**Palm-sized remote-control battle robot**

**Who and why**
- Children from 6 years who duel with a friend on a table. The robots try to push each other away.
- It should look like a small fighter: head, two arms with claws, two feet.

**What it does**
- Works with our existing infrared handset: 38 kHz, channels A and B, one button for forward and one for turning.
- Turns on the spot, without leaving its place.
- The feet shuffle as it drives, and the face lights up.
- The head turns by hand at least 40° each way and the arms at least 75°. Both stay where they are put.

**Targets**
- Size, in any pose: 90 mm high, 70 mm wide, 70 mm long at most
- Mass with cells: 60 g at most
- Speed: at least 0.15 m/s
- Push at claw height: at least 0.15 N
- Driving time on one set of cells: at least 30 minutes
- Handset range: at least 5 m, from any side

**Supply**
- Three LR44 cells in series, 4.5 V (11.6 mm across, 5.4 mm high each), changed by a parent

**Use and abuse**
- Indoors, on smooth tables and floors
- Stalls against a rival many times in each duel
- A child will press it down and drag it along while it is switched off; the drive must survive that

**Safety**
- IEC 62115: cells behind a cover that needs a tool, with a screw that can't get lost
- Nothing that a child can grip comes off at a 70 N pull

**Volume and cost**
- 100,000 a year
- Factory cost 3.00 US dollars at most, with cells, without handset
- Processes and suppliers are open

## Design

**Wheels that look like feet**

The robot has to shuffle, but it also has to do 0.15 m/s. If real legs took four strides a second, each would have to cover about 38 mm, on a body that may be 70 mm long. That is more than half its length. So wheels carry it, and the feet are shells that hide them. A crank pin on each drive wheel, 1 mm off centre, moves a foot, and a slot at the foot's peak slides on a post at the hip. The soles clear the floor by about 1.4 mm at the lowest point of the turn, so the feet never carry weight.

The drive wheels are 16 mm across on a track of 27 mm. A 7 mm front wheel runs 25.2 mm ahead of them. I put the cells across the back, almost over the drive axle, where their 6 g help the tyres to grip.

**Two buttons, one motor**

Two motors would be the plain way to turn on the spot. The cost aim speaks against a second motor and bridge, and so do the cells. Tired LR44s give about 1.3 V behind 9 Ω each. Two stalled 40 Ω motors in parallel would pull them down to 3.9 × 20/47 = 1.7 V, and the infrared receiver needs 2.1 V. One stalled motor leaves 3.9 × 40/67 = 2.3 V. That margin is thin, so the chips get their own diode and a 100 µF capacitor.

With one motor, a freewheel in one wheel would be the cheapest way to turn. But the robot would then circle round the standing wheel, 13.5 mm off centre, and leave its place. I choose a swing gear. The last pinion always drives the left wheel. It also drives a 13-tooth gear on a loose arm; a small spring brakes that gear, so that the pinion drags the arm round with it. Going forward, the swing gear meets an idler and both wheels turn alike. When the motor reverses, the arm swings 144° and its gear meets the right wheel's gear directly. One mesh fewer makes that wheel turn the other way, and the robot spins. A rib at each end of the swing sets the depth of mesh.

**Torque and teeth**

At 0.15 m/s the wheels turn at 180 rpm. I take 9,000 rpm for a 6 × 12 mm coreless motor under load, so the ratio may be 50 at most. Two stages of about 39 to 1 would need wheels of 63 teeth, which are 19 mm across at module 0.3, larger than the tyres. Three stages of 10:34 give 39.3, and their wheels are 10.6 mm. The robot then does 229 rpm, or 0.19 m/s.

The motor makes 4.5 V / 1,257 rad/s = 3.6 mN m per ampere. At a stall of 90 mA that is 0.32 mN m, or 12.7 mN m at the wheels before losses. Half of that would still be 6. A push of 0.15 N on an 8 mm wheel radius needs 1.2, and slipping tyres about 2.

A hand is worse than any rival. With 10 N on a locked tyre and a friction of 0.7, the wheel sees 56 mN m, and I estimate that the teeth bear 50. So each wheel gear drives its axle through an O-ring on a hub, which should slip at about 13 mN m. The whole robot on one tyre passes 0.49 N × 0.7 × 8 mm = 2.7, so the clutch holds in play.

The gears are acetal, and those between the motor's pinion and the wheel gears turn on 1 mm steel pins. The half axles are 1.5 mm hardened steel in greased bores of the chassis. The wheel gears reach down to 2.7 mm above the table. The chassis floor takes 1.1 mm of that and leaves 1.2 mm under it, which suits tables but not carpet.

**Pushing without falling over**

I estimate the centre of mass 10.4 mm ahead of the axle. A push at the claws, 25 mm up, lifts the nose at 0.49 × 10.4/25 = 0.20 N. I don't want ballast, so a skid between the heels, 0.6 mm over the table, stops the robot after about 3° of lean.

**Joints for a child's hand**

Head and arms have no motors. The neck is a hollow 8 mm stub with a flange, trapped between the torso halves. Each shoulder is a 5 mm headed peg, trapped the same way. An O-ring on each, squeezed from 1.0 to 0.8 mm, holds the pose. A lug stops the head at 45°, which protects the five wires in the neck's 5 mm bore.

The receiver looks upward under a red lens on the crown. Its dome stands 2 mm above the head shells, so it sees the handset from every side. The face is a tinted visor with a 3 mm LED behind it.

**Moulds**

At 100,000 a year and 3 dollars, every plastic piece is injection moulded. Machined gears would have to be paid for one by one; a moulded gear costs little once the tool exists. Shells, arms and chassis are ABS, with most walls 1.1 to 1.5 mm thick, feet, visor and lens are PC, and the tyres are TPE. In return the shapes need about a degree of draft, and 3° where cavity and core shut on each other. The three headed pins are cold-headed. The half axles are cut from wire, knurled and hardened, the springs are coiled, and the contacts are stamped strip. Motor, switch, receiver, LED, screws, plain pins and O-rings are bought.

**Cells, board and wires**

The three cells lie in a 12 mm trough. A coil spring presses them with 1.3 N if they are short and 2.9 N if they are long. The door hooks in below and closes with an M1.6 screw. Its 1.1 mm neck sits in a 1.3 mm hole that the thread can't drop through, and it runs in a brass insert.

The board lies in slots of the torso, over the gearbox. The switch under its rear edge selects off, A or B. Nine thin wires end in plugs of two, three and five ways, so none fits a wrong socket.

**Order of assembly**

The left chassis half lies open side up, and gears, left axle, swing arm and front wheel stand in it on their pins or in their holes. Idler, right axle and motor are held in the right half, which is lowered on. Two screws close the box, and the left wheel is pressed on last. Board, chassis and head then go into the rear torso, the plugs go in, the shoulder guards are laid in place, and the front torso closes over all of it with two screws. Feet and arms follow, then cells and door. For service, the hip screws free the feet, and the torso screws then open the body from behind once the cells are out.

**Check against the brief**

- Height: met, 80 mm. Width: met, about 63 mm with the claws hanging. Length: met, about 60 mm with an arm stretched forward; the longer skid must make do with the other 10 mm.
- Mass: estimated at 50 g; to be weighed.
- Speed: 0.19 m/s calculated; to be tested, also on tired cells. If the motor still takes 28 mA of the 35 mA below, those leave it 3.9 − 0.035 × 27 − 0.3 (diode) − 0.028 × 40 (winding) = 1.5 V, or about 0.09 m/s: missed. For 0.15 m/s it may then take only about 11 mA, so motor and gears need much less drag; how has to be worked out, together with the driving time. A winding of lower resistance is no way out, as a stall would then starve the receiver.
- Push: the motor has the torque. With the claws 25 mm up, the tyres need a friction of about 0.34 at 0.15 N; to be tested. With the arms raised forward the claws are about 57 mm up, and the nose lifts at 0.49 × 10.4/57 = 0.09 N. The robot then pushes while it leans on its skid, which takes load off the tyres; this pose is the weak one. With the skid 11.3 mm behind the axle, they keep at most 0.49 − (0.15 × 57 − 0.49 × 10.4)/11.3 = 0.18 N at the full push, less as the lean brings the weight back, and would need a friction of over 0.8 even without the skid's own drag, so it is missed here. The skid must reach further back, which costs length, and past the heels a child can grip it; how far it goes and how it bears 70 N there have to be worked out, and the pose is to be tested too.
- Driving time: when the motor runs at 9,000 rpm, motor and LED draw about 35 mA, or 18 mAh in half an hour, from cells of 120 mAh nominal. They give less at that current; to be tested.
- Range of 5 m, and both channels: to be tested.
- Shuffle and light: met by the layout. Turning on the spot: the wheels turn against each other, but the front wheel can't swivel and has to slide sideways; to be tested.
- Head: met, 45° each way. Arms: met, 89° and 92° with the head straight; with the head turned, to be tested. Holding the pose: to be tested.
- Repeated stalls: the motor's heating is to be tested. Dragging by hand: the clutch's slip torque is an estimate; to be tested.
- Cell cover: tool and captive screw are there; the IEC 62115 test is still to come.
- 70 N pull: missed. An outward pull at the claw bends the shoulder peg. At 40 MPa it bears 40 × 12.3 mm³ / 23.6 mm = 21 N. Reaching 70 N takes a peg of about 7.5 mm, and its head would run into the torso's roof. So the 5 mm peg must be steel, which bears the 70 × 23.6/12.3 = 134 MPa, with a broad flange in the guard, whose wall is only about 1.5 mm thick there. Its hold in guard and torso, the hollow upper arm and the arm's glued joints have to be worked out for the same pull, and the steel adds cost. A foot's peak has room for ledges of only 1.5 mm, and I estimate that in ABS they would bear 60 N. So the feet are moulded in PC, dearer but with 60 MPa instead of 40, which gives the ledges about 90 N. The hip screw's hold in the ABS torso has to be worked out too: a pull of 70 N at the sole levers on it with several times that force. For head, visor, crown lens, badge, cell door and tyres the pull isn't shown yet; their screws, glue and seats have to be calculated before release.
- Cost: not costed; parts, tools and assembly must be priced against the 3.00 dollars before the moulds are ordered. One motor, moulded gears and limbs without motors serve it.

I haven't yet put the steel pegs and the longer skid into the model that follows. Both hold up its release: the pegs keep the arms on in a child's hands, and the skid is part of the chassis moulds.

design.py (build123d, millimetres) builds the pieces and their assembly, and ends with product, the parts list, where each made piece names the folder of its shop programs. Its other words: bodies: what moves as one, the first standing still; joins: how the copies of a body hold; joints: a tree, each at 0 in the pose drawn; holds_by: the pair that keeps a setting, or hand, or load; stops: copies that meet at the end of a range; loops: pins that close a linkage; couples: gears, screws, belts and cables; rolls: how it runs on the floor; cables: drawn only; order: each copy with the way it comes from, and how far; show: about six seconds of the product at work; along: threaded on before the wire is fixed; planet: wheels on a carrier; yearly: how many are made in a year; spec: the ratings, loads, sizes and flows of such a product; turn: leaves its place by turning; drives: what moves each axis; tools: tool points with their payload. Part 1 of 3:

FILE: design.py
"""Minibot: a palm-sized infrared battle robot. It faces -y; its left hand is at +x."""

import functools
import math
from collections import namedtuple

from build123d import *


FRONT, REAR, LEFT, RIGHT = -1, 1, 1, -1
DRAFT, SHUT_OFF = 1, 3  # of walls; of edges along which cavity and core shut on each other
WALL, THIN = 1.4, 1.1  # shells; ribs and inner walls
PLAY, AXLE_PLAY, GEAR_PLAY = 0.1, 0.08, 0.05  # on each side; the last two on the diameter
PRESSED, SNUG, CRUSHED = 0.03, 0.01, 0.09  # tight on the diameter: in acetal, in ABS (where a knurl or the other half holds the pin), and on crush ribs
LEAD_IN, POINT = 0.3, 0.15  # chamfers of holes, and of steel pins
RING_CORD, GLAND, GLAND_LONG = 1, 0.8, 1.3  # O-rings, squeezed by a fifth, hold head and arms where they are set, and are the wheels' slip clutches
FAR = 40  # past any piece

# Self-tapping screws 1.7 in moulded bosses
SCREW_D, PILOT_D, CLEAR_D, BOSS_D, SINK_D = 1.7, 1.35, 1.9, 3.7, 3.6
SHELL_SCREW, CHASSIS_SCREW, HIP_SCREW = 6, 14, 6  # lengths
SCREW_SEAT, SPIGOT = 2, 0.8  # behind the seam; a front boss reaches into its rear boss

# A rounded shell: half sizes, the height of its widest section, how full its outlines are (2 is an ellipse), and the latitudes of its ends
Egg = namedtuple("Egg", "side front back middle up down plan full_side full_front full_down south north")

# Head, about the middle of its ears
HEAD_Z, HEAD_BOTTOM = 59.2, -12.9
HEAD = Egg(18.4, 15.3, 15, 0, 17.1, 14.9, 2.35, 2.12, 2.08, 2.25, -70, 80)
EAR_R, EAR_X, EAR_DOME_R, EAR_DOME_X, EAR_TIP = 9.4, 16.4, 6.1, 18.2, 19.1
BAND_HIGH, BAND_MIDDLE, BAND_END = 0.45, -8.2, (18, -4.2)
VISOR = [(0, -3.9, 5), (8.2, 0.5, 17), (18.8, 9.3, 4.3), (0, 10.3, 70)]  # x, z, corner radius
VISOR_HIGH, VISOR_FLOOR, VISOR_PEG, VISOR_PEG_D = 0.5, -9.6, (6.5, 5.2), 1.8
VISOR_RELIEF = (1.5, 1.6)  # half width, and height over the floor: a slot in the recess takes the visor's gate mark
FRAME_WIDE, FRAME_HIGH = 1.2, 0.6
LED_Z, LED_D, LED_FLANGE_D, LED_LONG, LED_LEAD, LED_RING_D = 1.3, 3, 3.8, 5.16, 4, 6
HEAD_SCREW = (12.5, -1.5)
CROWN_R, CROWN_Y, CROWN_BASE, CROWN_TOP, CROWN_SWEEP = 4.7, (-6.7, 3.1), 12.5, 20.8, 26
WING_X, WING_Y, WING_THICK = 6.2, 2, 1  # the lens's wings, trapped between the shells
RECEIVER_AT, RECEIVER_D, RECEIVER_HIGH = (-1.4, 11), 5, 8.2  # y, z: it looks upward, and its dome stands over the shells on every side
RECEIVER_FLANGE_D, RECEIVER_LEAD, LEAD_PITCH = 5.8, 4, 2.54

# Neck: a hollow stub through the torso's top, with a flange and a lug whose flanks meet two ribs
NECK_D, NECK_BORE, NECK_FLANGE_D, NECK_RANGE = 8, 5, 11, 45
LUG_R, STOP_X = 7.2, 5.8

# Torso, over the floor
TORSO_BOTTOM, TORSO_TOP, TORSO_FLOOR, TORSO_WALL, TORSO_ROOF = 16.5, 46.1, 1.2, 1.5, 2.4
BELLY = Egg(14.8, 18.1, 12.6, 29.5, 18.4, 15, 2.45, 3, 2, 2.9, -68, 70)
VEST = Egg(16.5, 19.2, 13.6, 29.5, 19.3, 17, 2.45, 2.55, 2, 2.9, -35, 68)
VEST_EDGE = [(2.1, 43.1), (2.2, 39.9), (3.1, 36), (4.7, 31.9), (6.8, 28), (9.2, 25.1), (11.6, 23.9), (14.2, 23.6), (18, 23.9)]
BADGE = [(1.6, 34.1), (6.4, 25.8), (5.4, 22.9)]
BADGE_SEAT, BADGE_FACE, BADGE_DOME, BADGE_Z, BADGE_PEG_D = -16.6, -19.7, 55, 29, 2.4
BADGE_PARTING = -17.9  # clear of the belly, so that the gate mark on the lower edge lies free
COLLAR_NOTCH = (5.2, 7.7, 0.5)  # from x, to x, deep
GATE_POCKET = (5.8, 7.5, 0.5)  # under the head the notch runs on to the seam, and the gate mark lies sunk in it
APRON_HALF, APRON_Y, APRON_R, APRON_BOTTOM, ARCH_R = 7.3, -14.2, 13, 5.4, 2.2
HIP, HIP_X, HIP_POST_D, HIP_POST, HIP_BOSS_X = (2, 26.5), 14.5, 3.2, 1.8, 8.8
HIP_RECESS, HIP_DRAFT, HEM_Z = [(-11.8, 19), (-10.5, 24), (-2.9, 32.7)], 0.6, VEST_EDGE[-2][1]
TORSO_SCREW = (4.9, 33.4)  # under the cells
BOX_HALF, BOX_BACK, BOX_TOP, BOX_R = 11.3, 17, (45.8, 44.5), 4.2  # the back box

# Cell bay for three LR44 (IEC 60086: 11.6 x 5.4), contacts and door
CELL_D, CELL_H, CELL_CAP_D, CELLS, CELL_AT = 11.6, 5.4, 9, 3, (12.5, TORSO_SCREW[1])
BAY_D, BAY_HALF, BAY_DRAFT = 12, 10.15, 0.6
CONTACT_THICK, CONTACT_WIDE, CONTACT_Y, DIMPLE_D, DIMPLE_HIGH = 0.3, 7, (7.5, 16.6), 1.6, 1.2
GROOVE, GROOVE_LIP, GROOVE_DEEP, GROOVE_RIB = 0.45, 0.9, 0.5, 2  # two ribs on each end wall hold a contact's edges
TAB_WIDE, TAB_ROOT, TAB_R, TAB_ANGLE, TAB_LEG, TAB_HOLE = 2.9, 5.5, 0.3, 60, 2.2, 0.8
TAB_ARC = math.radians(TAB_ANGLE) * (TAB_R + CONTACT_THICK / 2)
TAB_END = TAB_ROOT - TAB_ARC - TAB_LEG
TAB_HOLE_AT = TAB_END + TAB_WIDE / 2
SPRING_D, SPRING_WIRE, SPRING_FREE = 5, 0.4, 4.5  # 1.3 N on the shortest cells, 2.9 N on the longest
SPRING_FITTED = 2 * BAY_HALF - 2 * CONTACT_THICK - DIMPLE_HIGH - CELLS * CELL_H
SIGN_AT, SIGN_LONG, SIGN_WIDE, SIGN_HIGH = (6.8, 41.1), 2.4, 0.6, 0.2  # plus and minus over the bay's ends (IEC 62115)
CELL_SIGN = [(1.9, 3.5), (-1.1, 3.5), (-1.1, 2.3), (-1.9, 2.3)]  # a cell's outline in the bay's floor
DOOR_Z, DOOR_BACK, DOOR_SCREW_Z = (24.3, 44.3), 19.7, 41.7
HOOK_X, HOOK_WIDE, HOOK_THICK, HOOK_TOE, HOOK_SLOT, DOOR_SWING = 6.5, 3.4, 1.1, 0.8, 1.9, 40  # the hooks let go once the door has swung so far

# The door's screw is captive (IEC 62115): its thread is driven once through a hole that only clears its neck. It runs in a brass insert, which is sunk so that the undone thread lies free
DOOR_SCREW_D, DOOR_SCREW, DOOR_SCREW_PITCH, DOOR_NECK_D, DOOR_NECK, DOOR_HOLE_D = 1.6, 6, 0.35, 1.1, 3.7, 1.3
INSERT_D, INSERT_LONG, INSERT_SUNK, INSERT_BOSS = 2.6, 3, 2.5, 4.8

# Board, lying in slots of both shells, with the off/A/B switch under its rear edge and three sockets along its front
BOARD_HALF, BOARD_Y, BOARD_Z, BOARD_THICK, BOARD_R = 9.7, (-8.6, 15.7), 22.5, 0.8, 1
SWITCH_BODY, SWITCH_LEVER, SWITCH_STEP = (10.6, 4.5, 4.4), (2, 4, 1.5), 2
SWITCH_PINS, SWITCH_LEGS, SWITCH_PIN_D, SWITCH_LEG_D = (-3, -1, 1, 3), 5.1, 0.9, 1.5
WIRE_D, BOW = 0.5, 5

# JST SH top-entry sockets and their plugs, pitch 1. Each has another number of ways, so that no plug fits a wrong socket
Socket = namedtuple("Socket", "ways at turn")
SOCKETS = {"Motor": Socket(2, (-7.05, -4.6), -90), "Head": Socket(5, (0, -4.6), 0), "Cell": Socket(3, (7.05, -4.6), 90)}
SOCKET_Y, SOCKET_HIGH, SOCKET_DEEP, SOCKET_WALL, PLUG_TOP = (-1, 1.9), 4.25, 3, 0.45, 6.3

# Arms, about the shoulder: x outward along its axis
SHOULDER, SPLAY, ARM_RANGE = (14.6, 40.2), 15, (-89, 92)
PEG_D, PEG_LONG, PEG_HEAD_D, PEG_HEAD, PEG_FILLET, PEG_SEAT_R = 5, 3, 7.2, 1.5, 0.4, 4
GUARD_R, GUARD_HALF, GUARD_Z, GUARD_BAND, GUARD_BAND_HIGH, CREST_HIGH = 12.5, 7.3, -9.5, 2.8, 0.55, 0.8
CREST = [(-1, 4.6), (6.5, 3.9), (12.1, 0)]
RIM_LONG, RIM_HALF = 13.8, 8.5
RIM_TOP, RIM_BOTTOM = [(4.8, -5.4), (6.7, -9.1)], [(3.7, -7.6), (6.2, -11.4)]
ARM_X, ARM_D, ARM_TOP, ELBOW_Z, ELBOW_D, ELBOW_WIDE, ELBOW_HOLE_D = 6.5, 7.7, -5.8, -18.1, 9.2, 9.2, 5.3
WRIST_Y, FOREARM_D, FOREARM_WIDE = -9.7, 8.4, 7.2
TENON, WRIST_KEY, TENON_LONG, ARM_POCKET = 3.2, 4.2, 3.8, 1.6  # square keys for guard and claw, and the coring of the upper arm
CLAW_AT, CLAW_R, CLAW_BORE_R, CLAW_WIDE, CLAW_GAP, CLAW_TIP, CLAW_OPEN = (-15.9, -17.5), 6.9, 4.1, 5.4, 4.2, 6.2, 27
SEAM_WIDE, SEAM_HIGH = 0.4, 0.08  # round the claw's middle
HUB_Y, HUB_D, BUTTON_D, BUTTON_HIGH, HUB_HOLE_D = -13.6, 6, 4.7, 1, 3

# Feet at mid stroke. Rows: z, side, front, back, front corner, rear corner, draft of toe and heel. That draft is most at the sole, where the mould shuts
FOOT = [(1, 22.5, -21.6, 26.7, 10, 15, SHUT_OFF), (6, 22.3, -21.2, 27.1, 10.2, 14.8, SHUT_OFF), (10, 22, -20.4, 26.4, 10.6, 14.4, 2.5), (14, 21.3, -19, 24.5, 11.3, 13.2, 2),
        (17.7, 20.2, -16.9, 19.8, 12, 11.2, 1.5), (21, 19.2, -13.6, 14, 10.3, 9, 1.5), (24.5, 18.1, -9, 9.4, 7.5, 6.8, 1.5), (28, 17.2, -4.6, 6.9, 4.8, 4.6, 1.5),
        (30.8, 16.4, -0.8, 4.3, 2.1, 2.1, 1.5)]
SOLE = [(-24, 3.2), (2, 2.6), (9, 2.6), (30, 5.2)]  # y, z: toe and heel rise, as they swing furthest
FOOT_WALL, FOOT_GAP, FOOT_INNER = 1.3, 1.8, 14.7
FOOT_EDGE_FRONT, FOOT_EDGE_REAR, FOOT_EDGE_R, FOOT_LIP = 17.4, 12.2, 4.2, 1.5
TOE, TOE_END, TOE_HIGH, TOE_TOP_R, TOE_UNDER_R = [(1, 10), (7.6, 8.8), (11.3, 5.6), (25, 5.1)], -10.9, 0.55, 0.4, 1
HEEL, HEEL_PANEL, HEEL_HIGH = [(3, 1), (10.8, 11.4), (14.2, 12.6), (30, 12.6)], [(9.6, 1), (8.9, 6.6), (14.7, 10), (30, 10)], 0.45
CRESCENT, CRESCENT_HIGH, CRESCENT_TIP_R = [(-7.5, 13), (2.6, 10.5), (8.7, 21), (2.2, 12.5)], 0.9, 0.15  # tip, outer arc, tail, inner arc. Its points are blunted so that they fill
HIP_HEAD_D, CRANK, CRANK_D, CRANK_LONG, FOOT_PLAY = 5.5, 1, 3, 4, 0.15

# Chassis and wheels, in y and z
AXLE, WHEEL_D, WHEEL_X, WHEEL_HUB, RIM_D, TYRE_WIDE = (13, 8), 16, 12, 16.2, 13, 3
RIDGE_HIGH, RIDGE_WIDE, TYRE_STRETCH = 0.5, 1, 0.97  # a ridge round the rim lies in a groove of the tyre
AXLE_D, AXLE_X, AXLE_BOSS_D = 1.5, (0.8, 15.3), 4.2
NOSE_AT, NOSE_D, NOSE_WIDE, NOSE_PIN, FORK_HALF, FORK_BOTTOM = (-12.2, 3.5), 7, 2.3, 10, 2, 1.6
CHASSIS_HALF, CHASSIS_BOTTOM, CHASSIS_TOP, CHASSIS_DECK, CHASSIS_DRAFT = 9.3, 1.2, 19.2, 16.6, 0.6  # the floor lies clear of the wheel gears when the axles sink in their bores
CHASSIS_Y, HUMP_Y, RAIL_Y, RAIL_HIGH = (-8.4, 20), 8.6, (-0.7, 4), 1
CHASSIS_FILLET, CHASSIS_CORNER = THIN / 2, 0.8  # inside radii: between walls and floor, and the least between two walls
GATE_ROOM, GATE_ROOM_D, GATE_PAD_D = 0.4, 1.8, 3.4  # the left wall steps out round the pinion's gate mark
CHASSIS_SCREWS, CHASSIS_DOWELS, DOWEL_D = [(-6.1, 3.9), (17.8, 14)], [(3.9, 17.3), (18.3, 3.2)], 1.3
SKID = [(19, 7), (25.6, 2.8, 1), (25.6, 0.6, 1.4), (22.6, 0.6, 4), (19, 2.2)]  # between the heels: when the robot pushes, it leans back on this by 3 degrees

# Gears, module 0.3, three stages of 10:34 = 39 to 1, and the x of their faces. Backlash is 0.06 to 0.1, the contact ratio 1.3 to 1.6, and 1.1 at least with all play taken up
Teeth = namedtuple("Teeth", "count shift addendum thinned")
MODULE, DEDENDUM, PRESSURE = 0.3, 1.3, math.radians(20)
PINION, WHEEL, IDLER = Teeth(10, 0.35, 1, 0.02), Teeth(34, -0.35, 1, 0.06), Teeth(13, 0.15, 1.05, 0.04)
FIRST_X, SECOND_X, SUN_STUB, FINAL_X, SWING_X, SWING_ARM_X = (5.7, 7.3), (3.8, 5.3), -2.1, (1.4, 3.4), (-3.3, 0.9), (-7.2, -3.6)
PASSING_GAP = 0.8  # in x, from the sun's teeth to the right wheel gear's and from the swing gear's to the left one's, so that end play can't bring them into mesh
WHEEL_TEETH_X = SWING_X[1] + PASSING_GAP  # where a wheel gear's teeth begin
SUN_END = PASSING_GAP - WHEEL_TEETH_X
PIN_D, PIN_HEAD_D, PIN_HEAD, PIN_BOSS_D, GEAR_PIN, IDLER_PIN, SWING_PIN = 1, 2, 0.35, 2.9, 18, 7, 9.5
PIN_SEAT_D, PIN_SEAT, SWING_HUB_D = 2.3, 0.3, 2.4  # a raised seat keeps a gear's teeth off its support
DRAG_D, DRAG_WIRE, DRAG_FREE, DRAG_FITTED = 1.7, 0.15, 3.6, 2.2  # the spring on the swing gear: 0.18 N
MOTOR_D, MOTOR_L, MOTOR_SHAFT_D, MOTOR_SHAFT, MOTOR_NOSE_D, MOTOR_CAP, MOTOR_RPM = 6, 12, 0.8, 3, 2.2, 0.4, 9000  # the speed under load
MOTOR_X, SLEEVE_X, MOTOR_LEAD, PINION_X = 4.4, -1.2, 1.2, (5.4, 8)

# Each wheel gear drives its axle through an O-ring on a hub. It slips at about 13 mN m (6 greased, 35 dry); a tyre passes 3 at most, and the teeth bear 50
CLUTCH_D, CLUTCH_FLANGE_D, CLUTCH_FLANGE, JOURNAL_D = PEG_D, 6.4, 0.8, 3
CLUTCH_SEAT, CLUTCH_COLLAR_D = (1.15, 2.6), 8.6  # the x of the hub's flange and of its drum's end; a collar on the gear carries its lead-in
RING_LEAD, RING_LEAD_ANGLE, RING_LEAD_R = 0.6, 20, 0.1  # the ring goes in greased, over a lead-in with rounded edges on hub and gear (ISO 3601-2)

NECK_TURN, LEFT_ARM_TURN, RIGHT_ARM_TURN, LEFT_CRANK, RIGHT_CRANK, GEAR_TURN = 3, -2, 8, -60, 165, 9


def polar(centre, radius, angle):
    return centre[0] + radius * math.cos(math.radians(angle)), centre[1] + radius * math.sin(math.radians(angle))


def bearing(a, b):
    return math.degrees(math.atan2(b[1] - a[1], b[0] - a[0]))


def corner(a, b, opposite):
    """The angle between two sides of a triangle."""
    return math.degrees(math.acos((a * a + b * b - opposite * opposite) / (2 * a * b)))


def involute(angle):
    return math.tan(angle) - angle


def centres(gear, other):
    """How far apart two shifted gears run."""
    count, angle = gear.count + other.count, PRESSURE
    wanted = involute(PRESSURE) + 2 * math.tan(PRESSURE) * (gear.shift + other.shift) / count
    for _ in range(6):
        angle -= (involute(angle) - wanted) / math.tan(angle) ** 2
    return MODULE * count / 2 * math.cos(PRESSURE) / math.cos(angle)


def tip_radius(gear):
    return MODULE * (gear.count / 2 + gear.shift + gear.addendum)


STAGE, SWING_R, TO_IDLER, TO_FINAL, IDLER_R = centres(PINION, WHEEL), centres(PINION, IDLER), centres(IDLER, IDLER), centres(IDLER, WHEEL), 4.35
SECOND_AT = polar(AXLE, STAGE, 172)
FIRST_AT = polar(SECOND_AT, STAGE, 184)
MOTOR_AT = polar(FIRST_AT, STAGE, 114)
IDLER_ANGLE = bearing(SECOND_AT, AXLE) + corner(STAGE, IDLER_R, TO_FINAL)
SWING_FORWARD = IDLER_ANGLE + corner(IDLER_R, SWING_R, TO_IDLER)  # the swing gear meets the idler
SWING_REVERSE = 360 + bearing(SECOND_AT, AXLE) - corner(STAGE, SWING_R, TO_FINAL)  # it meets the right wheel's gear
IDLER_AT, SWING_AT = polar(SECOND_AT, IDLER_R, IDLER_ANGLE), polar(SECOND_AT, SWING_R, SWING_FORWARD)
FIRST_END = SECOND_X[0] - 2 * PLAY
SWING_PIN_X, IDLER_PIN_X, FIRST_PIN_X = SWING_X[1] + DRAG_FITTED, PLAY - FINAL_X[0], FIRST_END - PLAY  # under their heads
CHASSIS_INNER = CHASSIS_HALF - THIN
CEILING = TORSO_TOP - TORSO_ROOF
BAY_FLOOR = CELL_AT[0] - BAY_D / 2
BOX_INNER = BOX_BACK - THIN
BOARD_TOP = BOARD_Z + BOARD_THICK
SWITCH_Y, SWITCH_Z = BOARD_Y[1] - SWITCH_BODY[1] / 2, BOARD_Z - SWITCH_BODY[2] / 2
TAB_PLACE = Location((TAB_ROOT, 0, -TAB_R)) * Rot(0, -TAB_ANGLE, 0) * Location((TAB_ARC - TAB_ROOT, 0, TAB_R))  # the tab's leg, bent


def rise(run, angle=DRAFT):
    return abs(run) * math.tan(math.radians(angle))


# Sketches, and drafted extrusions of them


def disc(at, d):
    with BuildSketch() as sketch:
        with Locations(at):
            Circle(d / 2)
    return sketch.face()


def outline(points):
    """A polygon; a third number rounds that corner."""
    spots, corners = [Vector(*p[:2]) for p in points], []
    for k, (p, at) in enumerate(zip(points, spots)):
        back, on = ((spots[n % len(spots)] - at).normalized() for n in (k - 1, k + 1))
        r, angle = p[2] if len(p) > 2 else 0, math.radians(back.get_angle(on)) / 2
        run = r / math.tan(angle)
        corners.append([at + back * run, at + (back + on).normalized() * (r / math.sin(angle) - r), at + on * run] if r else [at])
    with BuildSketch() as sketch:
        with BuildLine():
            for this, after in zip(corners, corners[1:] + corners[:1]):
                if len(this) > 1:
                    ThreePointArc(*this)
                Line(this[-1], after[0])
        make_face()
    return sketch.face()


def rect(u0, u1, v0, v1, r=0):
    return outline([(u0, v0, r), (u1, v0, r), (u1, v1, r), (u0, v1, r)])


def slot(at, travel, d, angle=0):
    with BuildSketch() as sketch:
        with Locations(at):
            SlotCenterToCenter(travel, d, rotation=angle)
    return sketch.face()


def grown(face, amount):
    return Face(face.outer_wire().offset_2d(amount)) if amount else face


def both_sides(points):
    """An outline from its right half."""
    return [*points, *((-p[0], *p[1:]) for p in reversed(points) if p[0])]


def both_ways(points):
    """An outline from its upper half."""
    return [*points, *((p[0], -p[1], *p[2:]) for p in reversed(points))]


def pulled(face, way, draft):
    way = Vector(way)
    face = face if face.normal_at().dot(way) > 0 else -face
    return Solid.extrude_taper(face, way, draft) if draft else Solid.extrude(face, way)


def along_x(face, x0, x1, draft=0):
    """A sketch in y and z, drawn at x0, narrowing toward x1."""
    return pulled(Plane.YZ.offset(x0) * face, (x1 - x0, 0, 0), draft)


def along_y(face, y0, y1, draft=0):
    """A sketch in x and z, drawn at y0, narrowing toward y1."""
    return pulled(Plane.XZ.offset(-y0) * face, (0, y1 - y0, 0), draft)


def along_z(face, z0, z1, draft=0):
    return pulled(Plane.XY.offset(z0) * face, (0, 0, z1 - z0), draft)


def turned(points, axis=Axis.Z):
    """A revolve of (radius, height) points about an axis."""
    plane = Plane(axis.position, z_dir=axis.direction)
    return plane * Solid.revolve(Plane.XZ * outline(points), 360, Axis.Z)


def led_in(d, deep, axis, lead=LEAD_IN):
    """A hole along an axis, with a lead-in where the axis starts."""
    return turned([(0, 0), (d / 2 + lead, 0), (d / 2, lead), (d / 2, deep), (0, deep)], axis)


def half(side, z0, z1, past=0):
    """The room in front of the seam or behind it, with a drafted floor and ceiling."""
    return along_x(outline([(-side * past, z0 - rise(past)), (side * FAR, z0 + rise(FAR)), (side * FAR, z1 - rise(FAR)), (-side * past, z1 + rise(past))]), -FAR, FAR)


@functools.cache
def egg(size, side, grow=0):
    """A rounded shell's body, lofted through level sections, for the half on that side."""
    sections = []
    for row in range(15):
        height = math.sin(math.radians(size.south + (size.north - size.south) * row / 14))
        wide, deep = ((1 - abs(height) ** n) ** (1 / n) for n in ((size.full_side, size.full_front) if height > 0 else (size.full_down,) * 2))
        z, points = size.middle + height * ((size.up if height > 0 else size.down) + grow), []
        for step in range(24):
            u, v = polar((0, 0), 1, 15 * step - 90 * side)
            r = (abs(u) ** size.plan + abs(v) ** size.plan) ** (-1 / size.plan)
            points.append((r * u * wide * (size.side + grow), r * v * deep * ((size.back if side == REAR else size.front) + grow), z))
        sections.append(Wire([Edge.make_spline(points, periodic=True, parameters=list(range(25)))]))
    return Solid.make_loft(sections)


def screw_boss(at, side, reach):
    if side == FRONT:
        return along_y(disc(at, BOSS_D + 2 * rise(reach, 0.6)), -reach, 1, 0.6)
    return along_y(disc(at, SINK_D + 2 * THIN + 2 * rise(reach)), reach, -1, DRAFT)


def screw_hole(at, side, reach):
    """The pilot in a front boss; the socket, hole and counterbore in a rear one."""
    if side == FRONT:
        return [along_y(disc(at, PILOT_D), SPIGOT, SCREW_SEAT - SHELL_SCREW - 1)]
    return [along_y(disc(at, BOSS_D), 0, SPIGOT + PLAY), along_y(disc(at, CLEAR_D), 0, SCREW_SEAT), along_y(disc(at, SINK_D + 2 * rise(reach)), SCREW_SEAT + reach, SCREW_SEAT, DRAFT)]


def pair(at):
    return [(at[0], at[1]), (-at[0], at[1])]


# Head


def visor_outline(grow=0):
    return grown(outline(both_sides(VISOR)), grow)


def visor_tub(grow):
    """The recess that the visor sits in."""
    return along_y(visor_outline(grow + PLAY), -HEAD.front - 2, VISOR_FLOOR + grow, 0.7)


def visor_relief():
    """Through the lowest point of that recess, from inside the head."""
    (half_wide, high), z = VISOR_RELIEF, visor_outline().bounding_box().min.Y
    return along_y(rect(-half_wide, half_wide, z - 2 * THIN, z + 0.3), VISOR_FLOOR - high, VISOR_FLOOR + 2 * THIN, -SHUT_OFF)


def visor_frame():
    with BuildPart() as frame:
        add(along_y(visor_outline(FRAME_WIDE), -FAR, 0))
        add(egg(HEAD, FRONT, FRAME_HIGH), mode=Mode.INTERSECT)
        fillet(frame.faces().sort_by(Axis.Y)[0].edges(), FRAME_HIGH - PLAY)
    return frame.part


def crown_notch(side):
    end = CROWN_Y[side == REAR] + side * 1.5 * PLAY
    wide = CROWN_R + 2 * PLAY + rise(end, 0.6)
    return along_y(rect(-wide, wide, CROWN_BASE - rise(end, 0.6), FAR), 0, end, 0.6)


def head_shell(side):
    floor, flange_top = HEAD_BOTTOM + WALL, CEILING - HEAD_Z - 1.5 * PLAY
    with BuildPart() as room:
        add(egg(HEAD, side, -WALL))
        add(half(side, floor, FAR, past=0.5), mode=Mode.INTERSECT)
        add([screw_boss(at, side, HEAD.back) for at in pair(HEAD_SCREW)], mode=Mode.SUBTRACT)
        add(along_y(rect(-WING_X - 0.4, WING_X + 0.4, RECEIVER_AT[1] - THIN - 0.3, FAR), side * HEAD.back, -side, DRAFT), mode=Mode.SUBTRACT)  # seat of lens and receiver
        if side == FRONT:
            add(visor_tub(THIN), mode=Mode.SUBTRACT)
    with BuildPart() as shell:
        add(egg(HEAD, side))
        if side == FRONT:
            with BuildSketch(Plane.XY.offset(EAR_R - 1.6)):
                with BuildLine():
                    arc = ThreePointArc((-BAND_END[0], BAND_END[1]), (0, BAND_MIDDLE), BAND_END)
                    Polyline(arc @ 1, (BAND_END[0], 1), (-BAND_END[0], 1), arc @ 0)
                make_face()
            add(extrude(amount=FAR, dir=(0, 0, 1), mode=Mode.PRIVATE) & egg(HEAD, side, BAND_HIGH))  # head band
            add(visor_frame())
        for hand in (LEFT, RIGHT):  # ear rings and their domes
            with BuildSketch(Plane((0, 0, 0), (hand, 0, 0), (0, 0, -hand * side))):
                with BuildLine():
                    ring = Polyline((EAR_TIP, 0), (EAR_X - 4, 0), (EAR_X - 4, EAR_R), (EAR_X - 0.5, EAR_R))
                    edge = RadiusArc(ring @ 1, (EAR_X + 0.1, EAR_R - 0.3), 0.8)
                    face = RadiusArc(edge @ 1, (EAR_DOME_X - 0.25, EAR_DOME_R), 15)
                    step = Line(face @ 1, (EAR_DOME_X, EAR_DOME_R - 0.1))
                    TangentArc((EAR_TIP, 0), step @ 1, tangent=(0, 1))
                make_face()
            revolve(axis=Axis.X)
        add(half(side, HEAD_BOTTOM, FAR), mode=Mode.INTERSECT)
        stub, flange = NECK_D / 2, NECK_FLANGE_D / 2
        neck = turned([(0, flange_top - WALL - 0.1), (flange, flange_top - WALL + 0.1), (flange, flange_top - 0.1), (stub, flange_top), (stub, floor - 0.5), (0, floor - 0.5)])
        add(neck & half(side, -FAR, FAR))
        if side == FRONT:
            x, y = polar((0, 0), STOP_X, -NECK_RANGE)
            tip = x - (LUG_R + y) * math.tan(math.radians(NECK_RANGE))
            add(along_z(outline(both_sides([(tip, -LUG_R), (x, y), (x, -1)])), flange_top - WALL + 0.1, flange_top - 0.1))  # stop lug
        add(room.part, mode=Mode.SUBTRACT)
        add(along_z(disc((0, 0), NECK_BORE), -FAR, floor + 1), mode=Mode.SUBTRACT)
        add(crown_notch(side), mode=Mode.SUBTRACT)
        if side == REAR:
            add(along_y(rect(0.4 - CROWN_R, CROWN_R - 0.4, CROWN_BASE, FAR), 0, HEAD.back, DRAFT) & egg(HEAD, side, -WALL), mode=Mode.SUBTRACT)  # coring over the seat
        add(along_z(rect(-WING_X - 0.6, WING_X + 0.6, -WING_Y - 0.15, WING_Y + 0.15), CROWN_BASE, CROWN_BASE + WING_THICK + 0.2), mode=Mode.SUBTRACT)
        (y, z), wide = RECEIVER_AT, RECEIVER_FLANGE_D / 2 + PLAY
        add(along_z(disc((0, y), 2 * wide), z, CROWN_BASE), mode=Mode.SUBTRACT)  # the receiver's flange
        if side == FRONT:
            add([along_z(rect(-wide, wide, y, 0), z, CROWN_BASE), along_z(rect(-LEAD_PITCH, LEAD_PITCH, y - 0.6, 0), z - 3, z)], mode=Mode.SUBTRACT)  # its way in, and its leads
            add([visor_tub(0), visor_relief()], mode=Mode.SUBTRACT)
            add(along_y(disc((0, LED_Z), LED_RING_D), VISOR_FLOOR, VISOR_FLOOR - 1, 10))
            add(along_y(disc((0, LED_Z), LED_D + 2 * PLAY), VISOR_FLOOR - 2, VISOR_FLOOR + 2), mode=Mode.SUBTRACT)
            add([along_y(disc(at, VISOR_PEG_D + 2 * PLAY), VISOR_FLOOR, VISOR_FLOOR + 2) for at in pair(VISOR_PEG)], mode=Mode.SUBTRACT)
            add([along_y(disc(at, BOSS_D - 2 * PLAY), 0, SPIGOT, 8) for at in pair(HEAD_SCREW)])
        add([hole for at in pair(HEAD_SCREW) for hole in screw_hole(at, side, HEAD.back)], mode=Mode.SUBTRACT)
    return shell.part


def make_head_front():
    return head_shell(FRONT)


def make_head_rear():
    return head_shell(REAR)


def make_visor():
    with BuildPart() as hollow:
        add(along_y(visor_outline(-THIN - 1.5 * PLAY), VISOR_FLOOR + 0.5, -HEAD.front - 2, DRAFT))
        add(egg(HEAD, FRONT, VISOR_HIGH - THIN), mode=Mode.INTERSECT)
        add([along_y(disc(at, VISOR_PEG_D + 0.7), -HEAD.front, VISOR_FLOOR + 1, DRAFT) for at in pair(VISOR_PEG)], mode=Mode.SUBTRACT)
    with BuildPart() as visor:
        add(along_y(visor_outline(-PLAY), VISOR_FLOOR, -HEAD.front - 2, 0.7))
        add(egg(HEAD, FRONT, VISOR_HIGH), mode=Mode.INTERSECT)
        add(hollow.part, mode=Mode.SUBTRACT)
        add([along_y(disc(at, VISOR_PEG_D), VISOR_FLOOR, VISOR_FLOOR + 2) for at in pair(VISOR_PEG)])
    return visor.part


def crown_body(wall=0):
    """A half-round hood, arched from front to back."""
    r, top = CROWN_R - wall, CROWN_TOP - wall
    with BuildPart() as hood:
        with BuildSketch(Plane.XZ):
            with BuildLine():
                arch = ThreePointArc(polar((0, top - r), r, 2), (0, top), polar((0, top - r), r, 178))
                Polyline(arch @ 1, (-r - 0.2, CROWN_BASE - 2), (r + 0.2, CROWN_BASE - 2), arch @ 0)
            make_face()
        revolve(axis=Axis((0, 0, CROWN_TOP - CROWN_SWEEP), (1, 0, 0)))
        add(along_z(rect(-FAR / 4, FAR / 4, CROWN_Y[0] + wall, CROWN_Y[1] - wall), CROWN_BASE - wall / 2, CROWN_TOP + 1, 3), mode=Mode.INTERSECT)
    return hood.part


def make_crown_lens():
    with BuildPart() as lens:
        add(crown_body())
        fillet([e for e in lens.edges() if e.bounding_box().size.Y < 1 and e.center().Z > CROWN_BASE + 0.1], 0.6)
        add(along_z(rect(-WING_X, WING_X, -WING_Y, WING_Y, 0.5), CROWN_BASE, CROWN_BASE + WING_THICK))
        add(crown_body(THIN), mode=Mode.SUBTRACT)
    return lens.part


# Torso


def at_shoulder(hand):
    """Where an arm's x lies on the torso."""
    return Axis((hand * SHOULDER[0], 0, SHOULDER[1]), (hand * math.cos(math.radians(SPLAY)), 0, math.sin(math.radians(SPLAY))))


def gland(d, face, deep):
    """The radii and heights of a bore for a stub of that size, with an O-ring's seat at its mouth."""
    bore, seat = d / 2 + PLAY, d / 2 + GLAND
    return [(0, face), (seat, face), (seat, face - GLAND_LONG), (bore, face - GLAND_LONG), (bore, face - deep)]


def badge_outline(grow=0):
    return grown(outline([(x, z, 0.5) for x, z in both_sides(BADGE)]), grow)


def hip_recess(hand, side):
    """The flat that a foot's peak swings on."""
    low, high = HIP_RECESS[0][1], HIP_RECESS[-1][1]
    points = [*HIP_RECESS, (1, high + 0.2), (1, low)] if side == FRONT else [(-1, low), (-1, high), (FAR / 2, high + 1), (FAR / 2, low)]
    lean = rise(FAR, HIP_DRAFT)
    flat = along_z(outline([(hand * (HIP_X + lean), -FAR), (hand * FAR, -FAR), (hand * FAR, FAR), (hand * (HIP_X - lean), FAR)]), 0, FAR)
    return along_x(outline(points), 0, hand * FAR) & flat


def hem_bevel(hand):
    """Behind a foot's peak the vest's hem is bevelled, so that the flat's lower edge rises toward the front"""
    corner = outline([(hand * (HIP_X - 2), HEM_Z - 2), (hand * (HIP_X + 3), HEM_Z - 2), (hand * (HIP_X + 3), HEM_Z + 3)])
    return pulled(Plane.XZ * corner, (hand * rise(VEST.front, HIP_DRAFT), -VEST.front, rise(VEST.front, SHUT_OFF)), 0)


def back_box(wall=0):
    sections = [(-1, BOX_HALF + 0.3, TORSO_BOTTOM - 0.3, BOX_TOP[0], BOX_R + 1), (BOX_BACK - wall, BOX_HALF, TORSO_BOTTOM + 0.1, BOX_TOP[1], BOX_R)]
    faces = [Plane.XZ.offset(-y) * outline(both_sides([(x - wall, z0 + wall, BOX_R - wall), (x - wall, z1 - wall, r - wall)])) for y, x, z0, z1, r in sections]
    return Solid.make_loft([face.outer_wire() for face in faces], ruled=True)


def cell_bay(wall=0):
    """A round-bottomed trough, open to the rear. With a wall: its outside."""
    r, mouth = BAY_D / 2 + wall, BOX_BACK + 1
    with BuildPart() as bay:
        with BuildSketch(Plane.YZ):
            with BuildLine():
                bottom = ThreePointArc(polar(CELL_AT, r, 91.5), polar(CELL_AT, r, 180), polar(CELL_AT, r, 268.5))
                flare = r + rise(mouth - CELL_AT[0], 1.5)
                Polyline(bottom @ 1, (mouth, CELL_AT[1] - flare), (mouth, CELL_AT[1] + flare), bottom @ 0)
            make_face()
        extrude(amount=FAR / 2, both=True)
        if not wall:
            end = BAY_HALF + rise(mouth - CELL_AT[0], BAY_DRAFT)
            add(along_y(rect(-end, end, 0, 2 * FAR), mouth, 0, BAY_DRAFT), mode=Mode.INTERSECT)
    return bay.part


def contact_ribs(hand):
    """Two ribs on an end wall of the bay, with the grooves that a contact slides down."""
    lean, z, edge = rise(BOX_BACK - CELL_AT[0], BAY_DRAFT), CELL_AT[1], CONTACT_WIDE / 2
    wall, lip = BAY_HALF + lean, BAY_HALF - GROOVE - lean
    face, inside = BAY_HALF - GROOVE - GROOVE_LIP + lean, edge - GROOVE_DEEP
    groove = along_y(rect(hand * lip, hand * wall, z - edge - 0.2, z + edge + 0.2), BOX_BACK, BAY_FLOOR, BAY_DRAFT)
    ribs = [along_y(rect(hand * face, hand * (wall + 0.5), z + way * inside, z + way * (inside + GROOVE_RIB)), BOX_BACK, BAY_FLOOR, -BAY_DRAFT) for way in (1, -1)]
    return [rib.cut(groove) for rib in ribs]


def polarity_signs():
    """Raised beside the bay, with plus on the left."""
    (x, z), long, wide = SIGN_AT, SIGN_LONG / 2, SIGN_WIDE / 2
    bars = [rect(x - long, x + long, z - wide, z + wide), rect(x - wide, x + wide, z - long, z + long), rect(-x - long, -x + long, z - wide, z + wide)]
    return [along_y(bar, BOX_BACK, BOX_BACK + SIGN_HIGH) for bar in bars]


def shoulder_pad(hand, side):
    """Thickens the wall where an arm's peg runs."""
    axis, r = at_shoulder(hand), PEG_HEAD_D / 2 + 0.5
    pad = along_y(rect(PLAY - PEG_LONG - rise(BELLY.back), 2, -r, r), side * BELLY.back, -side, DRAFT)
    return Location(axis.position, (0, 90 - hand * 90 - hand * SPLAY, 0)) * pad


def chassis_notch(side):
    """The opening in the torso's floor. Its two ends locate the chassis, and it widens toward the seam."""
    end, wide = (CHASSIS_Y[0] if side == FRONT else HUMP_Y) + side * PLAY, CHASSIS_HALF + PLAY / 2
    return along_y(rect(-wide, wide, -FAR, CHASSIS_TOP + 2 * PLAY), end, 0, -SHUT_OFF)


def behind_apron(wall):
    """What lies behind the apron's face, or behind that much of its wall, up into the belly."""
    room = along_y(rect(-APRON_HALF, APRON_HALF, -FAR, CHASSIS_TOP - 0.2), APRON_Y - 1, 0, -SHUT_OFF)
    return room & along_z(disc((0, APRON_Y + APRON_R), 2 * (APRON_R - wall)), -FAR / 2, FAR)


def torso_shell(side):
    floor = TORSO_BOTTOM + TORSO_FLOOR
    with BuildPart() as room:
        add(egg(BELLY, side, -TORSO_WALL))
        if side == REAR:
            add(back_box(THIN))
        add(half(side, floor, CEILING, past=0.5), mode=Mode.INTERSECT)
        reach = BELLY.front if side == FRONT else BAY_FLOOR + 2
        add([screw_boss(at, side, reach) for at in pair(TORSO_SCREW)], mode=Mode.SUBTRACT)
        add([shoulder_pad(hand, side) for hand in (LEFT, RIGHT)], mode=Mode.SUBTRACT)
        if side == FRONT:
            add(along_y(badge_outline(THIN), -FAR / 2, BADGE_SEAT + THIN, DRAFT), mode=Mode.SUBTRACT)
            stop = STOP_X - rise(BELLY.front - LUG_R / 2 - 1, 0.6)
            add([along_y(rect(h * stop, h * FAR / 2, CEILING - 1.7, FAR * 2), -BELLY.front, 1, 0.6) for h in (LEFT, RIGHT)], mode=Mode.SUBTRACT)  # neck stops
            rib = along_y(rect(-0.8, 0.8, CHASSIS_TOP + 1, BOARD_TOP + 1.6), -BELLY.front, BOARD_Y[0] + 0.8, DRAFT)
            jaws = both_ways([(BOARD_Y[0] - 0.2, BOARD_THICK / 2 + PLAY), (BOARD_Y[0] + 0.4, BOARD_THICK / 2 + PLAY), (BOARD_Y[0] + 1, BOARD_THICK + PLAY)])
            add(rib.cut(along_x(Location((0, BOARD_Z + BOARD_THICK / 2)) * outline(jaws), -1, 1)), mode=Mode.SUBTRACT)  # holds the board's front edge
        else:
            add(cell_bay(THIN), mode=Mode.SUBTRACT)
            add(along_y(rect(-INSERT_BOSS / 2, INSERT_BOSS / 2, DOOR_SCREW_Z - 3, FAR * 2), BOX_BACK, BOX_BACK - INSERT_SUNK - INSERT_LONG - THIN, DRAFT), mode=Mode.SUBTRACT)  # boss of the door's insert
            for hand in (LEFT, RIGHT):
                add(along_y(rect(hand * HIP_BOSS_X, hand * FAR / 2, HIP[1] - 2, HIP[1] + 2), BOX_BACK, 0.4, 0.6), mode=Mode.SUBTRACT)  # boss of the hip screw
                add(along_y(rect(hand * (BOARD_HALF - THIN), hand * FAR / 2, TORSO_BOTTOM, HIP[1] - 1), BOX_BACK, HUMP_Y + 0.5, DRAFT), mode=Mode.SUBTRACT)  # board rail
    with BuildPart() as shell:
        add(egg(BELLY, side))
        with BuildSketch(Plane.XZ.offset(side)) as vest:
            with BuildLine():
                if side == FRONT:
                    edges = [Spline(*[(hand * x, z) for x, z in VEST_EDGE]) for hand in (LEFT, RIGHT)]
                    Line(edges[0] @ 0, edges[1] @ 0)
                else:
                    Line(*pair(VEST_EDGE[-1]))
                Polyline(VEST_EDGE[-1], *pair((VEST_EDGE[-1][0], 2 * FAR)), pair(VEST_EDGE[-1])[1])
            make_face()
        panels = extrude(amount=FAR, dir=(0, side, rise(1)), mode=Mode.PRIVATE) & egg(VEST, side)
        add(panels.cut(hem_bevel(LEFT), hem_bevel(RIGHT)) if side == FRONT else panels)
        add([hip_recess(hand, side) for hand in (LEFT, RIGHT)], mode=Mode.SUBTRACT)
        if side == REAR:
            add(back_box())
        for hand in (LEFT, RIGHT):  # shoulder seats
            add(turned([(0, -2), (PEG_SEAT_R, -2), (PEG_SEAT_R, -PLAY), (0, -PLAY)], at_shoulder(hand)))
            add(turned([(0, -PLAY), (PEG_D / 2 + GLAND, -PLAY), (3 * PEG_SEAT_R, -PLAY - 0.3), (3 * PEG_SEAT_R, 5), (0, 5)], at_shoulder(hand)), mode=Mode.SUBTRACT)
        add(half(side, TORSO_BOTTOM, TORSO_TOP), mode=Mode.INTERSECT)
        add(room.part, mode=Mode.SUBTRACT)
        add([turned([*gland(NECK_D, TORSO_TOP, TORSO_ROOF + 1), (0, CEILING - 1)]), chassis_notch(side)], mode=Mode.SUBTRACT)
        rail = CHASSIS_HALF + RAIL_HIGH + 2 * PLAY
        add(along_y(rect(-rail, rail, floor, CHASSIS_TOP + PLAY), 0, side * (PLAY + abs(RAIL_Y[side > 0])), DRAFT), mode=Mode.SUBTRACT)
        for hand in (LEFT, RIGHT):
            seat, pocket = PLAY - PEG_LONG, PEG_HEAD_D / 2 + 0.2
            land = [*gland(PEG_D, -PLAY, -PLAY - seat - 0.2), (PEG_D / 2 + PLAY + 0.2, seat)]
            add(turned([*land, (pocket, seat), (pocket, seat - 3), (0, seat - 3)], at_shoulder(hand)), mode=Mode.SUBTRACT)
        if side == FRONT:
            apron = along_y(rect(-APRON_HALF, APRON_HALF, APRON_BOTTOM, CHASSIS_TOP - 0.2, 0.5), CHASSIS_Y[0] - 1, APRON_Y - 1, DRAFT)
            add(apron & along_z(disc((0, APRON_Y + APRON_R), 2 * APRON_R), 0, FAR))
            add(behind_apron(THIN), mode=Mode.SUBTRACT)
            add(along_y(disc((0, NOSE_D + 0.3 - ARCH_R), 2 * ARCH_R), APRON_Y - 1, APRON_Y + 2), mode=Mode.SUBTRACT)
            add(along_y(badge_outline(PLAY), BADGE_SEAT, -FAR), mode=Mode.SUBTRACT)
            add(along_y(disc((0, BADGE_Z), BADGE_PEG_D + 2 * PLAY), BADGE_SEAT, BADGE_SEAT + 2), mode=Mode.SUBTRACT)
            add(along_y(rect(*COLLAR_NOTCH[:2], TORSO_TOP - COLLAR_NOTCH[2] - 0.2, FAR * 2), -FAR / 4, -LUG_R / 2 - 1, DRAFT), mode=Mode.SUBTRACT)
            add(along_y(rect(*GATE_POCKET[:2], TORSO_TOP - GATE_POCKET[2], FAR * 2), 0, -LUG_R / 2 - 1, -DRAFT), mode=Mode.SUBTRACT)
            add([along_y(disc(at, BOSS_D - 2 * PLAY), 0, SPIGOT, 8) for at in pair(TORSO_SCREW)])
        else:
            add(cell_bay(), mode=Mode.SUBTRACT)
            add([*contact_ribs(LEFT), *contact_ribs(RIGHT), *polarity_signs()])
            add(along_y(Location((0, CELL_AT[1])) * outline(both_ways(CELL_SIGN)), CELL_AT[0], 0) & cell_bay(SIGN_HIGH), mode=Mode.SUBTRACT)
            r = INSERT_D / 2
            bore = [(0, 0), (r + 0.2, 0), (r + 0.15, INSERT_SUNK - 0.2), (r, INSERT_SUNK), (r, INSERT_SUNK + INSERT_LONG), (0, INSERT_SUNK + INSERT_LONG)]
            add(turned(bore, Axis((0, BOX_BACK, DOOR_SCREW_Z), (0, -1, 0))), mode=Mode.SUBTRACT)  # the insert is pressed to its floor
            run = SWITCH_LEVER[0] / 2 + SWITCH_STEP + 0.5
            add(along_y(rect(-run, run, SWITCH_Z - SWITCH_LEVER[2] / 2 - 0.5, SWITCH_Z + SWITCH_LEVER[2] / 2 + 0.5, 0.4), BOX_INNER - 1, BOX_BACK), mode=Mode.SUBTRACT)
            add(along_y(rect(-BOARD_HALF - 0.35, BOARD_HALF + 0.35, BOARD_Z - 0.22, BOARD_TOP + 0.22), HUMP_Y - 1, BOARD_Y[1] + PLAY / 2, 0.6), mode=Mode.SUBTRACT)
            for hand in (LEFT, RIGHT):
                x, inner = hand * HOOK_X, BAY_HALF - rise(CELL_AT[0] - BAY_FLOOR, BAY_DRAFT)
                hook_slot = rect(x - HOOK_WIDE / 2 - PLAY, x + HOOK_WIDE / 2 + PLAY, DOOR_Z[0] - PLAY / 2, DOOR_Z[0] + HOOK_SLOT)
                tab_slot = rect(hand * (inner - 1), hand * inner, CELL_AT[1] - TAB_WIDE / 2 - PLAY, CELL_AT[1] + TAB_WIDE / 2 + PLAY)
                add(along_y(hook_slot, BOX_INNER - 0.5, BOX_BACK), mode=Mode.SUBTRACT)
                add(along_y(tab_slot, BAY_FLOOR - 2, BAY_FLOOR + 0.5), mode=Mode.SUBTRACT)
                add(along_x(disc(HIP, HIP_POST_D), hand * (HIP_X - 0.5), hand * (HIP_X + HIP_POST)))
                add(along_x(disc(HIP, PILOT_D), hand * (HIP_X + HIP_POST), hand * (HIP_X + HIP_POST - HIP_SCREW - 0.6)), mode=Mode.SUBTRACT)
        add([hole for at in pair(TORSO_SCREW) for hole in screw_hole(at, side, BAY_FLOOR)], mode=Mode.SUBTRACT)
    return shell.part


def make_torso_front():
    return torso_shell(FRONT)


def make_torso_rear():
    return torso_shell(REAR)


def make_badge():
    with BuildPart() as badge:
        add([along_y(badge_outline(), BADGE_PARTING, BADGE_SEAT), along_y(badge_outline(), BADGE_PARTING, BADGE_FACE - 1, 4)])
        with Locations((0, BADGE_FACE + BADGE_DOME, BADGE_Z + 1)):
            Sphere(BADGE_DOME, mode=Mode.INTERSECT)
        fillet(badge.faces().filter_by(GeomType.SPHERE).edges(), 0.25)
        add(along_y(disc((0, BADGE_Z), BADGE_PEG_D), BADGE_SEAT, BADGE_SEAT + 2))
    return badge.part


def door_outline(wall=0):
    x = BOX_HALF - wall
    return outline(both_sides([(x, DOOR_Z[0] + wall, 1.6 - wall), (x, DOOR_Z[1] - wall, BOX_R - wall)]))


def make_cell_door():
    with BuildPart() as door:
        add(along_y(door_outline(), BOX_BACK, DOOR_BACK, 4))
        fillet(door.faces().sort_by(Axis.Y)[-1].edges(), 1)
        add(along_y(door_outline(1.2), BOX_BACK, CELL_AT[0] + BAY_D / 2, 4), mode=Mode.SUBTRACT)
        add(along_y(rect(-2.6, 2.6, DOOR_SCREW_Z - 2.4, DOOR_Z[1] - 1, 0.5), BOX_BACK, DOOR_BACK - 1))
        add([along_y(disc((0, DOOR_SCREW_Z), SINK_D - 0.2), BOX_BACK + THIN, FAR), led_in(DOOR_HOLE_D, THIN, Axis((0, BOX_BACK + THIN, DOOR_SCREW_Z), (0, -1, 0)), 0.2)], mode=Mode.SUBTRACT)
        z, y = DOOR_Z[0], BOX_INNER - 1.5 * PLAY
        hook = outline([(BOX_BACK, z), (y, z), (y - 0.2, z - HOOK_TOE), (y - HOOK_THICK, z - HOOK_TOE), (y - HOOK_THICK, z + 0.1), (y - 0.2, z + HOOK_THICK), (BOX_BACK, z + HOOK_THICK)])
        add([along_x(hook, hand * HOOK_X - HOOK_WIDE / 2, hand * HOOK_X + HOOK_WIDE / 2) for hand in (LEFT, RIGHT)])
    return door.part

# Arms


def guard_dome(grow=0):
    with BuildPart() as dome:
        with BuildSketch(Plane.XY.offset(GUARD_Z)):
            Ellipse(GUARD_R + grow, GUARD_HALF + grow)
            split(bisect_by=Plane.YZ, keep=Keep.BOTTOM)
        revolve(axis=Axis((0, 0, GUARD_Z), (0, 1, 0)))
    return dome.part


def guard_hollow(grow=0):
    """Inside the rim."""
    with BuildSketch() as sketch:
        Ellipse(RIM_LONG - 1.7 + grow, RIM_HALF - 1.7 + grow, rotation=180)
    return sketch.face()


def above(edge):
    """What lies over a stepped edge of the guard, outside its inner face; that face has draft both ways from the peg."""
    (x0, z0), (x1, z1) = edge
    return along_y(outline([(0, 0), (rise(z0), z0), (x0, z0), (x1, z1), (FAR, z1), (FAR, FAR), (rise(FAR), FAR)]), -FAR, FAR)


def make_shoulder_guard():
    """The same for both arms."""
    with BuildPart() as rim:
        for z, less in ((RIM_BOTTOM[1][1] - 0.5, 0), (RIM_TOP[0][1] + 0.5, 0.3)):
            with BuildSketch(Plane.XY.offset(z)):
                Ellipse(RIM_LONG - less, RIM_HALF - less, rotation=180)
        loft(ruled=True)
        add(along_y(outline([(-FAR, RIM_TOP[0][1]), *RIM_TOP, (FAR, RIM_TOP[1][1]), (FAR, FAR), (-FAR, FAR)]), -FAR, FAR), mode=Mode.SUBTRACT)
    with BuildPart() as crest:
        with BuildSketch(Plane.XY.offset(GUARD_Z + 1)):
            with BuildLine():
                edges = [ThreePointArc(*[(x, way * y) for x, y in CREST]) for way in (1, -1)]
                Line(edges[0] @ 0, edges[1] @ 0)
            make_face()
        extrude(amount=FAR / 2)
        add(guard_dome(CREST_HIGH), mode=Mode.INTERSECT)
        fillet(crest.faces().filter_by(GeomType.REVOLUTION).edges(), 0.5)
    with BuildPart() as guard:
        add(guard_dome())
        add(guard_dome(GUARD_BAND_HIGH) & along_x(rect(-FAR, FAR, RIM_TOP[0][1] - 1, FAR), -1, GUARD_BAND))  # band beside the torso
        add([crest.part, rim.part])
        add(above(RIM_BOTTOM), mode=Mode.INTERSECT)
        peg, head = PEG_D / 2, PEG_HEAD_D / 2
        root = [(0, 0.5), (peg + PEG_FILLET + PLAY, 0.5), (peg + PEG_FILLET + PLAY, 0), (peg, 0, PEG_FILLET)]
        add(turned([*root, (peg, -PEG_LONG, PEG_FILLET), (head, -PEG_LONG), (head, -PEG_LONG - PEG_HEAD, 0.4), (0, -PEG_LONG - PEG_HEAD)], Axis.X))
        extrude(Plane.XY.offset(GUARD_Z - 0.6) * guard_hollow(), -FAR, mode=Mode.SUBTRACT)
        add(along_z(disc((ARM_X, 0), ARM_D + 3 * PLAY), GUARD_Z - 1, ARM_TOP, DRAFT), mode=Mode.SUBTRACT)
        key = TENON / 2 + 2 * PLAY
        for end, wide, wall in ((ARM_X + key - 1, key, THIN), (WALL + 2.2, GUARD_HALF - 2, WALL)):  # socket of the arm's key, and coring
            add(along_z(rect(wall + 0.3, end, -wide, wide), GUARD_Z - 1, FAR / 4, 0.6) & guard_dome(-wall), mode=Mode.SUBTRACT)
    return guard.part


def arm_pocket():
    return rect(-1.9, 1.9, ELBOW_Z + ELBOW_D / 2 + 0.4, ARM_TOP - 1.3, 0.6)


def wrist_key(grow=0):
    key = WRIST_KEY / 2 + grow
    return rect(ARM_X - key, ARM_X + key, ELBOW_Z - key, ELBOW_Z + key, 0.9 + grow)


def make_left_arm():
    """Upper arm, elbow and forearm in one, cored from the inner side."""
    inner, outer, r, hole = ARM_X - ELBOW_WIDE / 2, ARM_X + ELBOW_WIDE / 2, ELBOW_D / 2, ELBOW_HOLE_D / 2
    with BuildPart() as arm:
        add(along_z(disc((ARM_X, 0), ARM_D), ELBOW_Z, ARM_TOP))
        forearm = turned([(0, 0), (FOREARM_D / 2, 0), (FOREARM_D / 2, -WRIST_Y, 0.7), (0, -WRIST_Y)], Axis((ARM_X, 0, ELBOW_Z), (0, -1, 0)))
        add(forearm & along_x(rect(-FAR, FAR, -FAR, FAR), ARM_X - FOREARM_WIDE / 2, ARM_X + FOREARM_WIDE / 2))  # flat on both sides
        add(along_x(disc((0, ELBOW_Z), ELBOW_HOLE_D + 1), ARM_X, outer), mode=Mode.SUBTRACT)
        elbow = Axis((0, 0, ELBOW_Z), (1, 0, 0))
        add(turned([(0, inner), (r - 0.1, inner, 0.3), (r, ARM_X), (r - 0.1, outer, 0.5), (hole + 0.1, outer, 0.3), (hole - 0.1, outer - 1, 0.3), (0, outer - 1)], elbow))
        add(along_x(disc((0, ELBOW_Z), ELBOW_HOLE_D), inner, outer - 2.6, DRAFT), mode=Mode.SUBTRACT)
        add(along_x(arm_pocket(), inner, ARM_X + ARM_POCKET, DRAFT), mode=Mode.SUBTRACT)
        add(along_z(rect(ARM_X - TENON / 2 - 1, ARM_X + TENON / 2 - 1, -TENON / 2, TENON / 2), ARM_TOP, ARM_TOP + TENON_LONG))
        add(along_y(wrist_key(1.5 * PLAY), WRIST_Y, WRIST_Y + TENON_LONG + 0.5, 0.6), mode=Mode.SUBTRACT)
    return arm.part


def make_right_arm():
    with BuildPart() as arm:
        add(mirror(make_left_arm(), Plane.YZ, mode=Mode.PRIVATE))
    return arm.part


def finger_tip(finger, run):
    """Half of the claw's gap and the rounded tip beside it, with draft from the claw's middle."""
    wires = []
    for x in (0, run):
        jaw, tip = finger * (CLAW_GAP / 2 + rise(x, 3)), CLAW_TIP - rise(x, 3)
        cut = outline([(0, -finger), (0, jaw), (tip, jaw, 1), (tip, finger * CLAW_R), (2 * CLAW_R, finger * CLAW_R), (2 * CLAW_R, -finger)])
        wires.append((Plane.YZ.offset(ARM_X + x) * Location(CLAW_AT, 180 - CLAW_OPEN) * cut).outer_wire())
    return Solid.make_loft(wires, ruled=True)


def make_left_claw():
    wide, hub = CLAW_WIDE / 2, (HUB_Y, ELBOW_Z)
    with BuildPart() as claw:
        with BuildSketch(Plane((ARM_X, *CLAW_AT), (1, 0, 0), (0, 0, 1))) as section:
            with BuildLine():
                crown = ThreePointArc((-wide, CLAW_R - 0.5), (0, CLAW_R), (wide, CLAW_R - 0.5))
                Polyline(crown @ 1, (wide, CLAW_BORE_R + 0.1), (0, CLAW_BORE_R), (-wide, CLAW_BORE_R + 0.1), crown @ 0)
            make_face()
            fillet(section.vertices().group_by(Axis.Y)[-1], 0.4)
            add(outline(both_sides([(0, CLAW_R + SEAM_HIGH), (SEAM_WIDE, CLAW_R - SEAM_HIGH)])))
        revolve(axis=Axis((0, *CLAW_AT), (1, 0, 0)))
        for finger in (1, -1):
            add([finger_tip(finger, way * (wide + 0.5)) for way in (1, -1)], mode=Mode.SUBTRACT)
        r, button = HUB_D / 2, BUTTON_D / 2
        inside = [(0, -wide - 0.3), (button - 0.1, -wide - 0.3), (button, -wide), (r - 0.1, -wide)]
        outside = [(r - 0.1, wide), (button, wide), (button - 0.1, wide + BUTTON_HIGH, 0.5), (0, wide + BUTTON_HIGH)]
        add(turned([*inside, (r, 0), *outside], Axis((ARM_X, *hub), (1, 0, 0))))  # hub
        add(along_x(disc(hub, HUB_HOLE_D), ARM_X - wide - 0.3, ARM_X + wide - 0.8, 1.5), mode=Mode.SUBTRACT)
        add(along_y(rect(0, FAR, -FAR, 0), WRIST_Y, 0), mode=Mode.SUBTRACT)
        add(along_y(wrist_key(), WRIST_Y - 0.6, WRIST_Y + TENON_LONG))
    return claw.part


def make_right_claw():
    with BuildPart() as claw:
        add(mirror(make_left_claw(), Plane.YZ, mode=Mode.PRIVATE))
    return claw.part


# Feet


@functools.cache
def foot_body(grow=0):
    """Lofted through level sections, each a rounded corner at toe and heel."""
    sections = []
    for k, (z, *sizes, toe, heel, draft) in enumerate(FOOT):
        below, over = FOOT[max(k - 1, 0)], FOOT[min(k + 1, len(FOOT) - 1)]
        side, front, back = (size + way * grow * math.hypot(1, (over[i] - below[i]) / (over[0] - below[0])) for i, size, way in zip((1, 2, 3), sizes, (1, -1, 1)))
        if back - front < 4:
            break
        lean = rise(side, draft)
        toe, heel = (min(r + grow, (back - front) / 2 - lean - 0.2) for r in (toe, heel))
        with BuildLine(Plane.XY.offset(z)) as section:
            FilletPolyline((0, front), (side, front + lean), (side, back - lean), (0, back), radius=(toe, heel))
            Line((0, back), (0, front))
        sections.append(section.wire())
    return Solid.make_loft(sections)
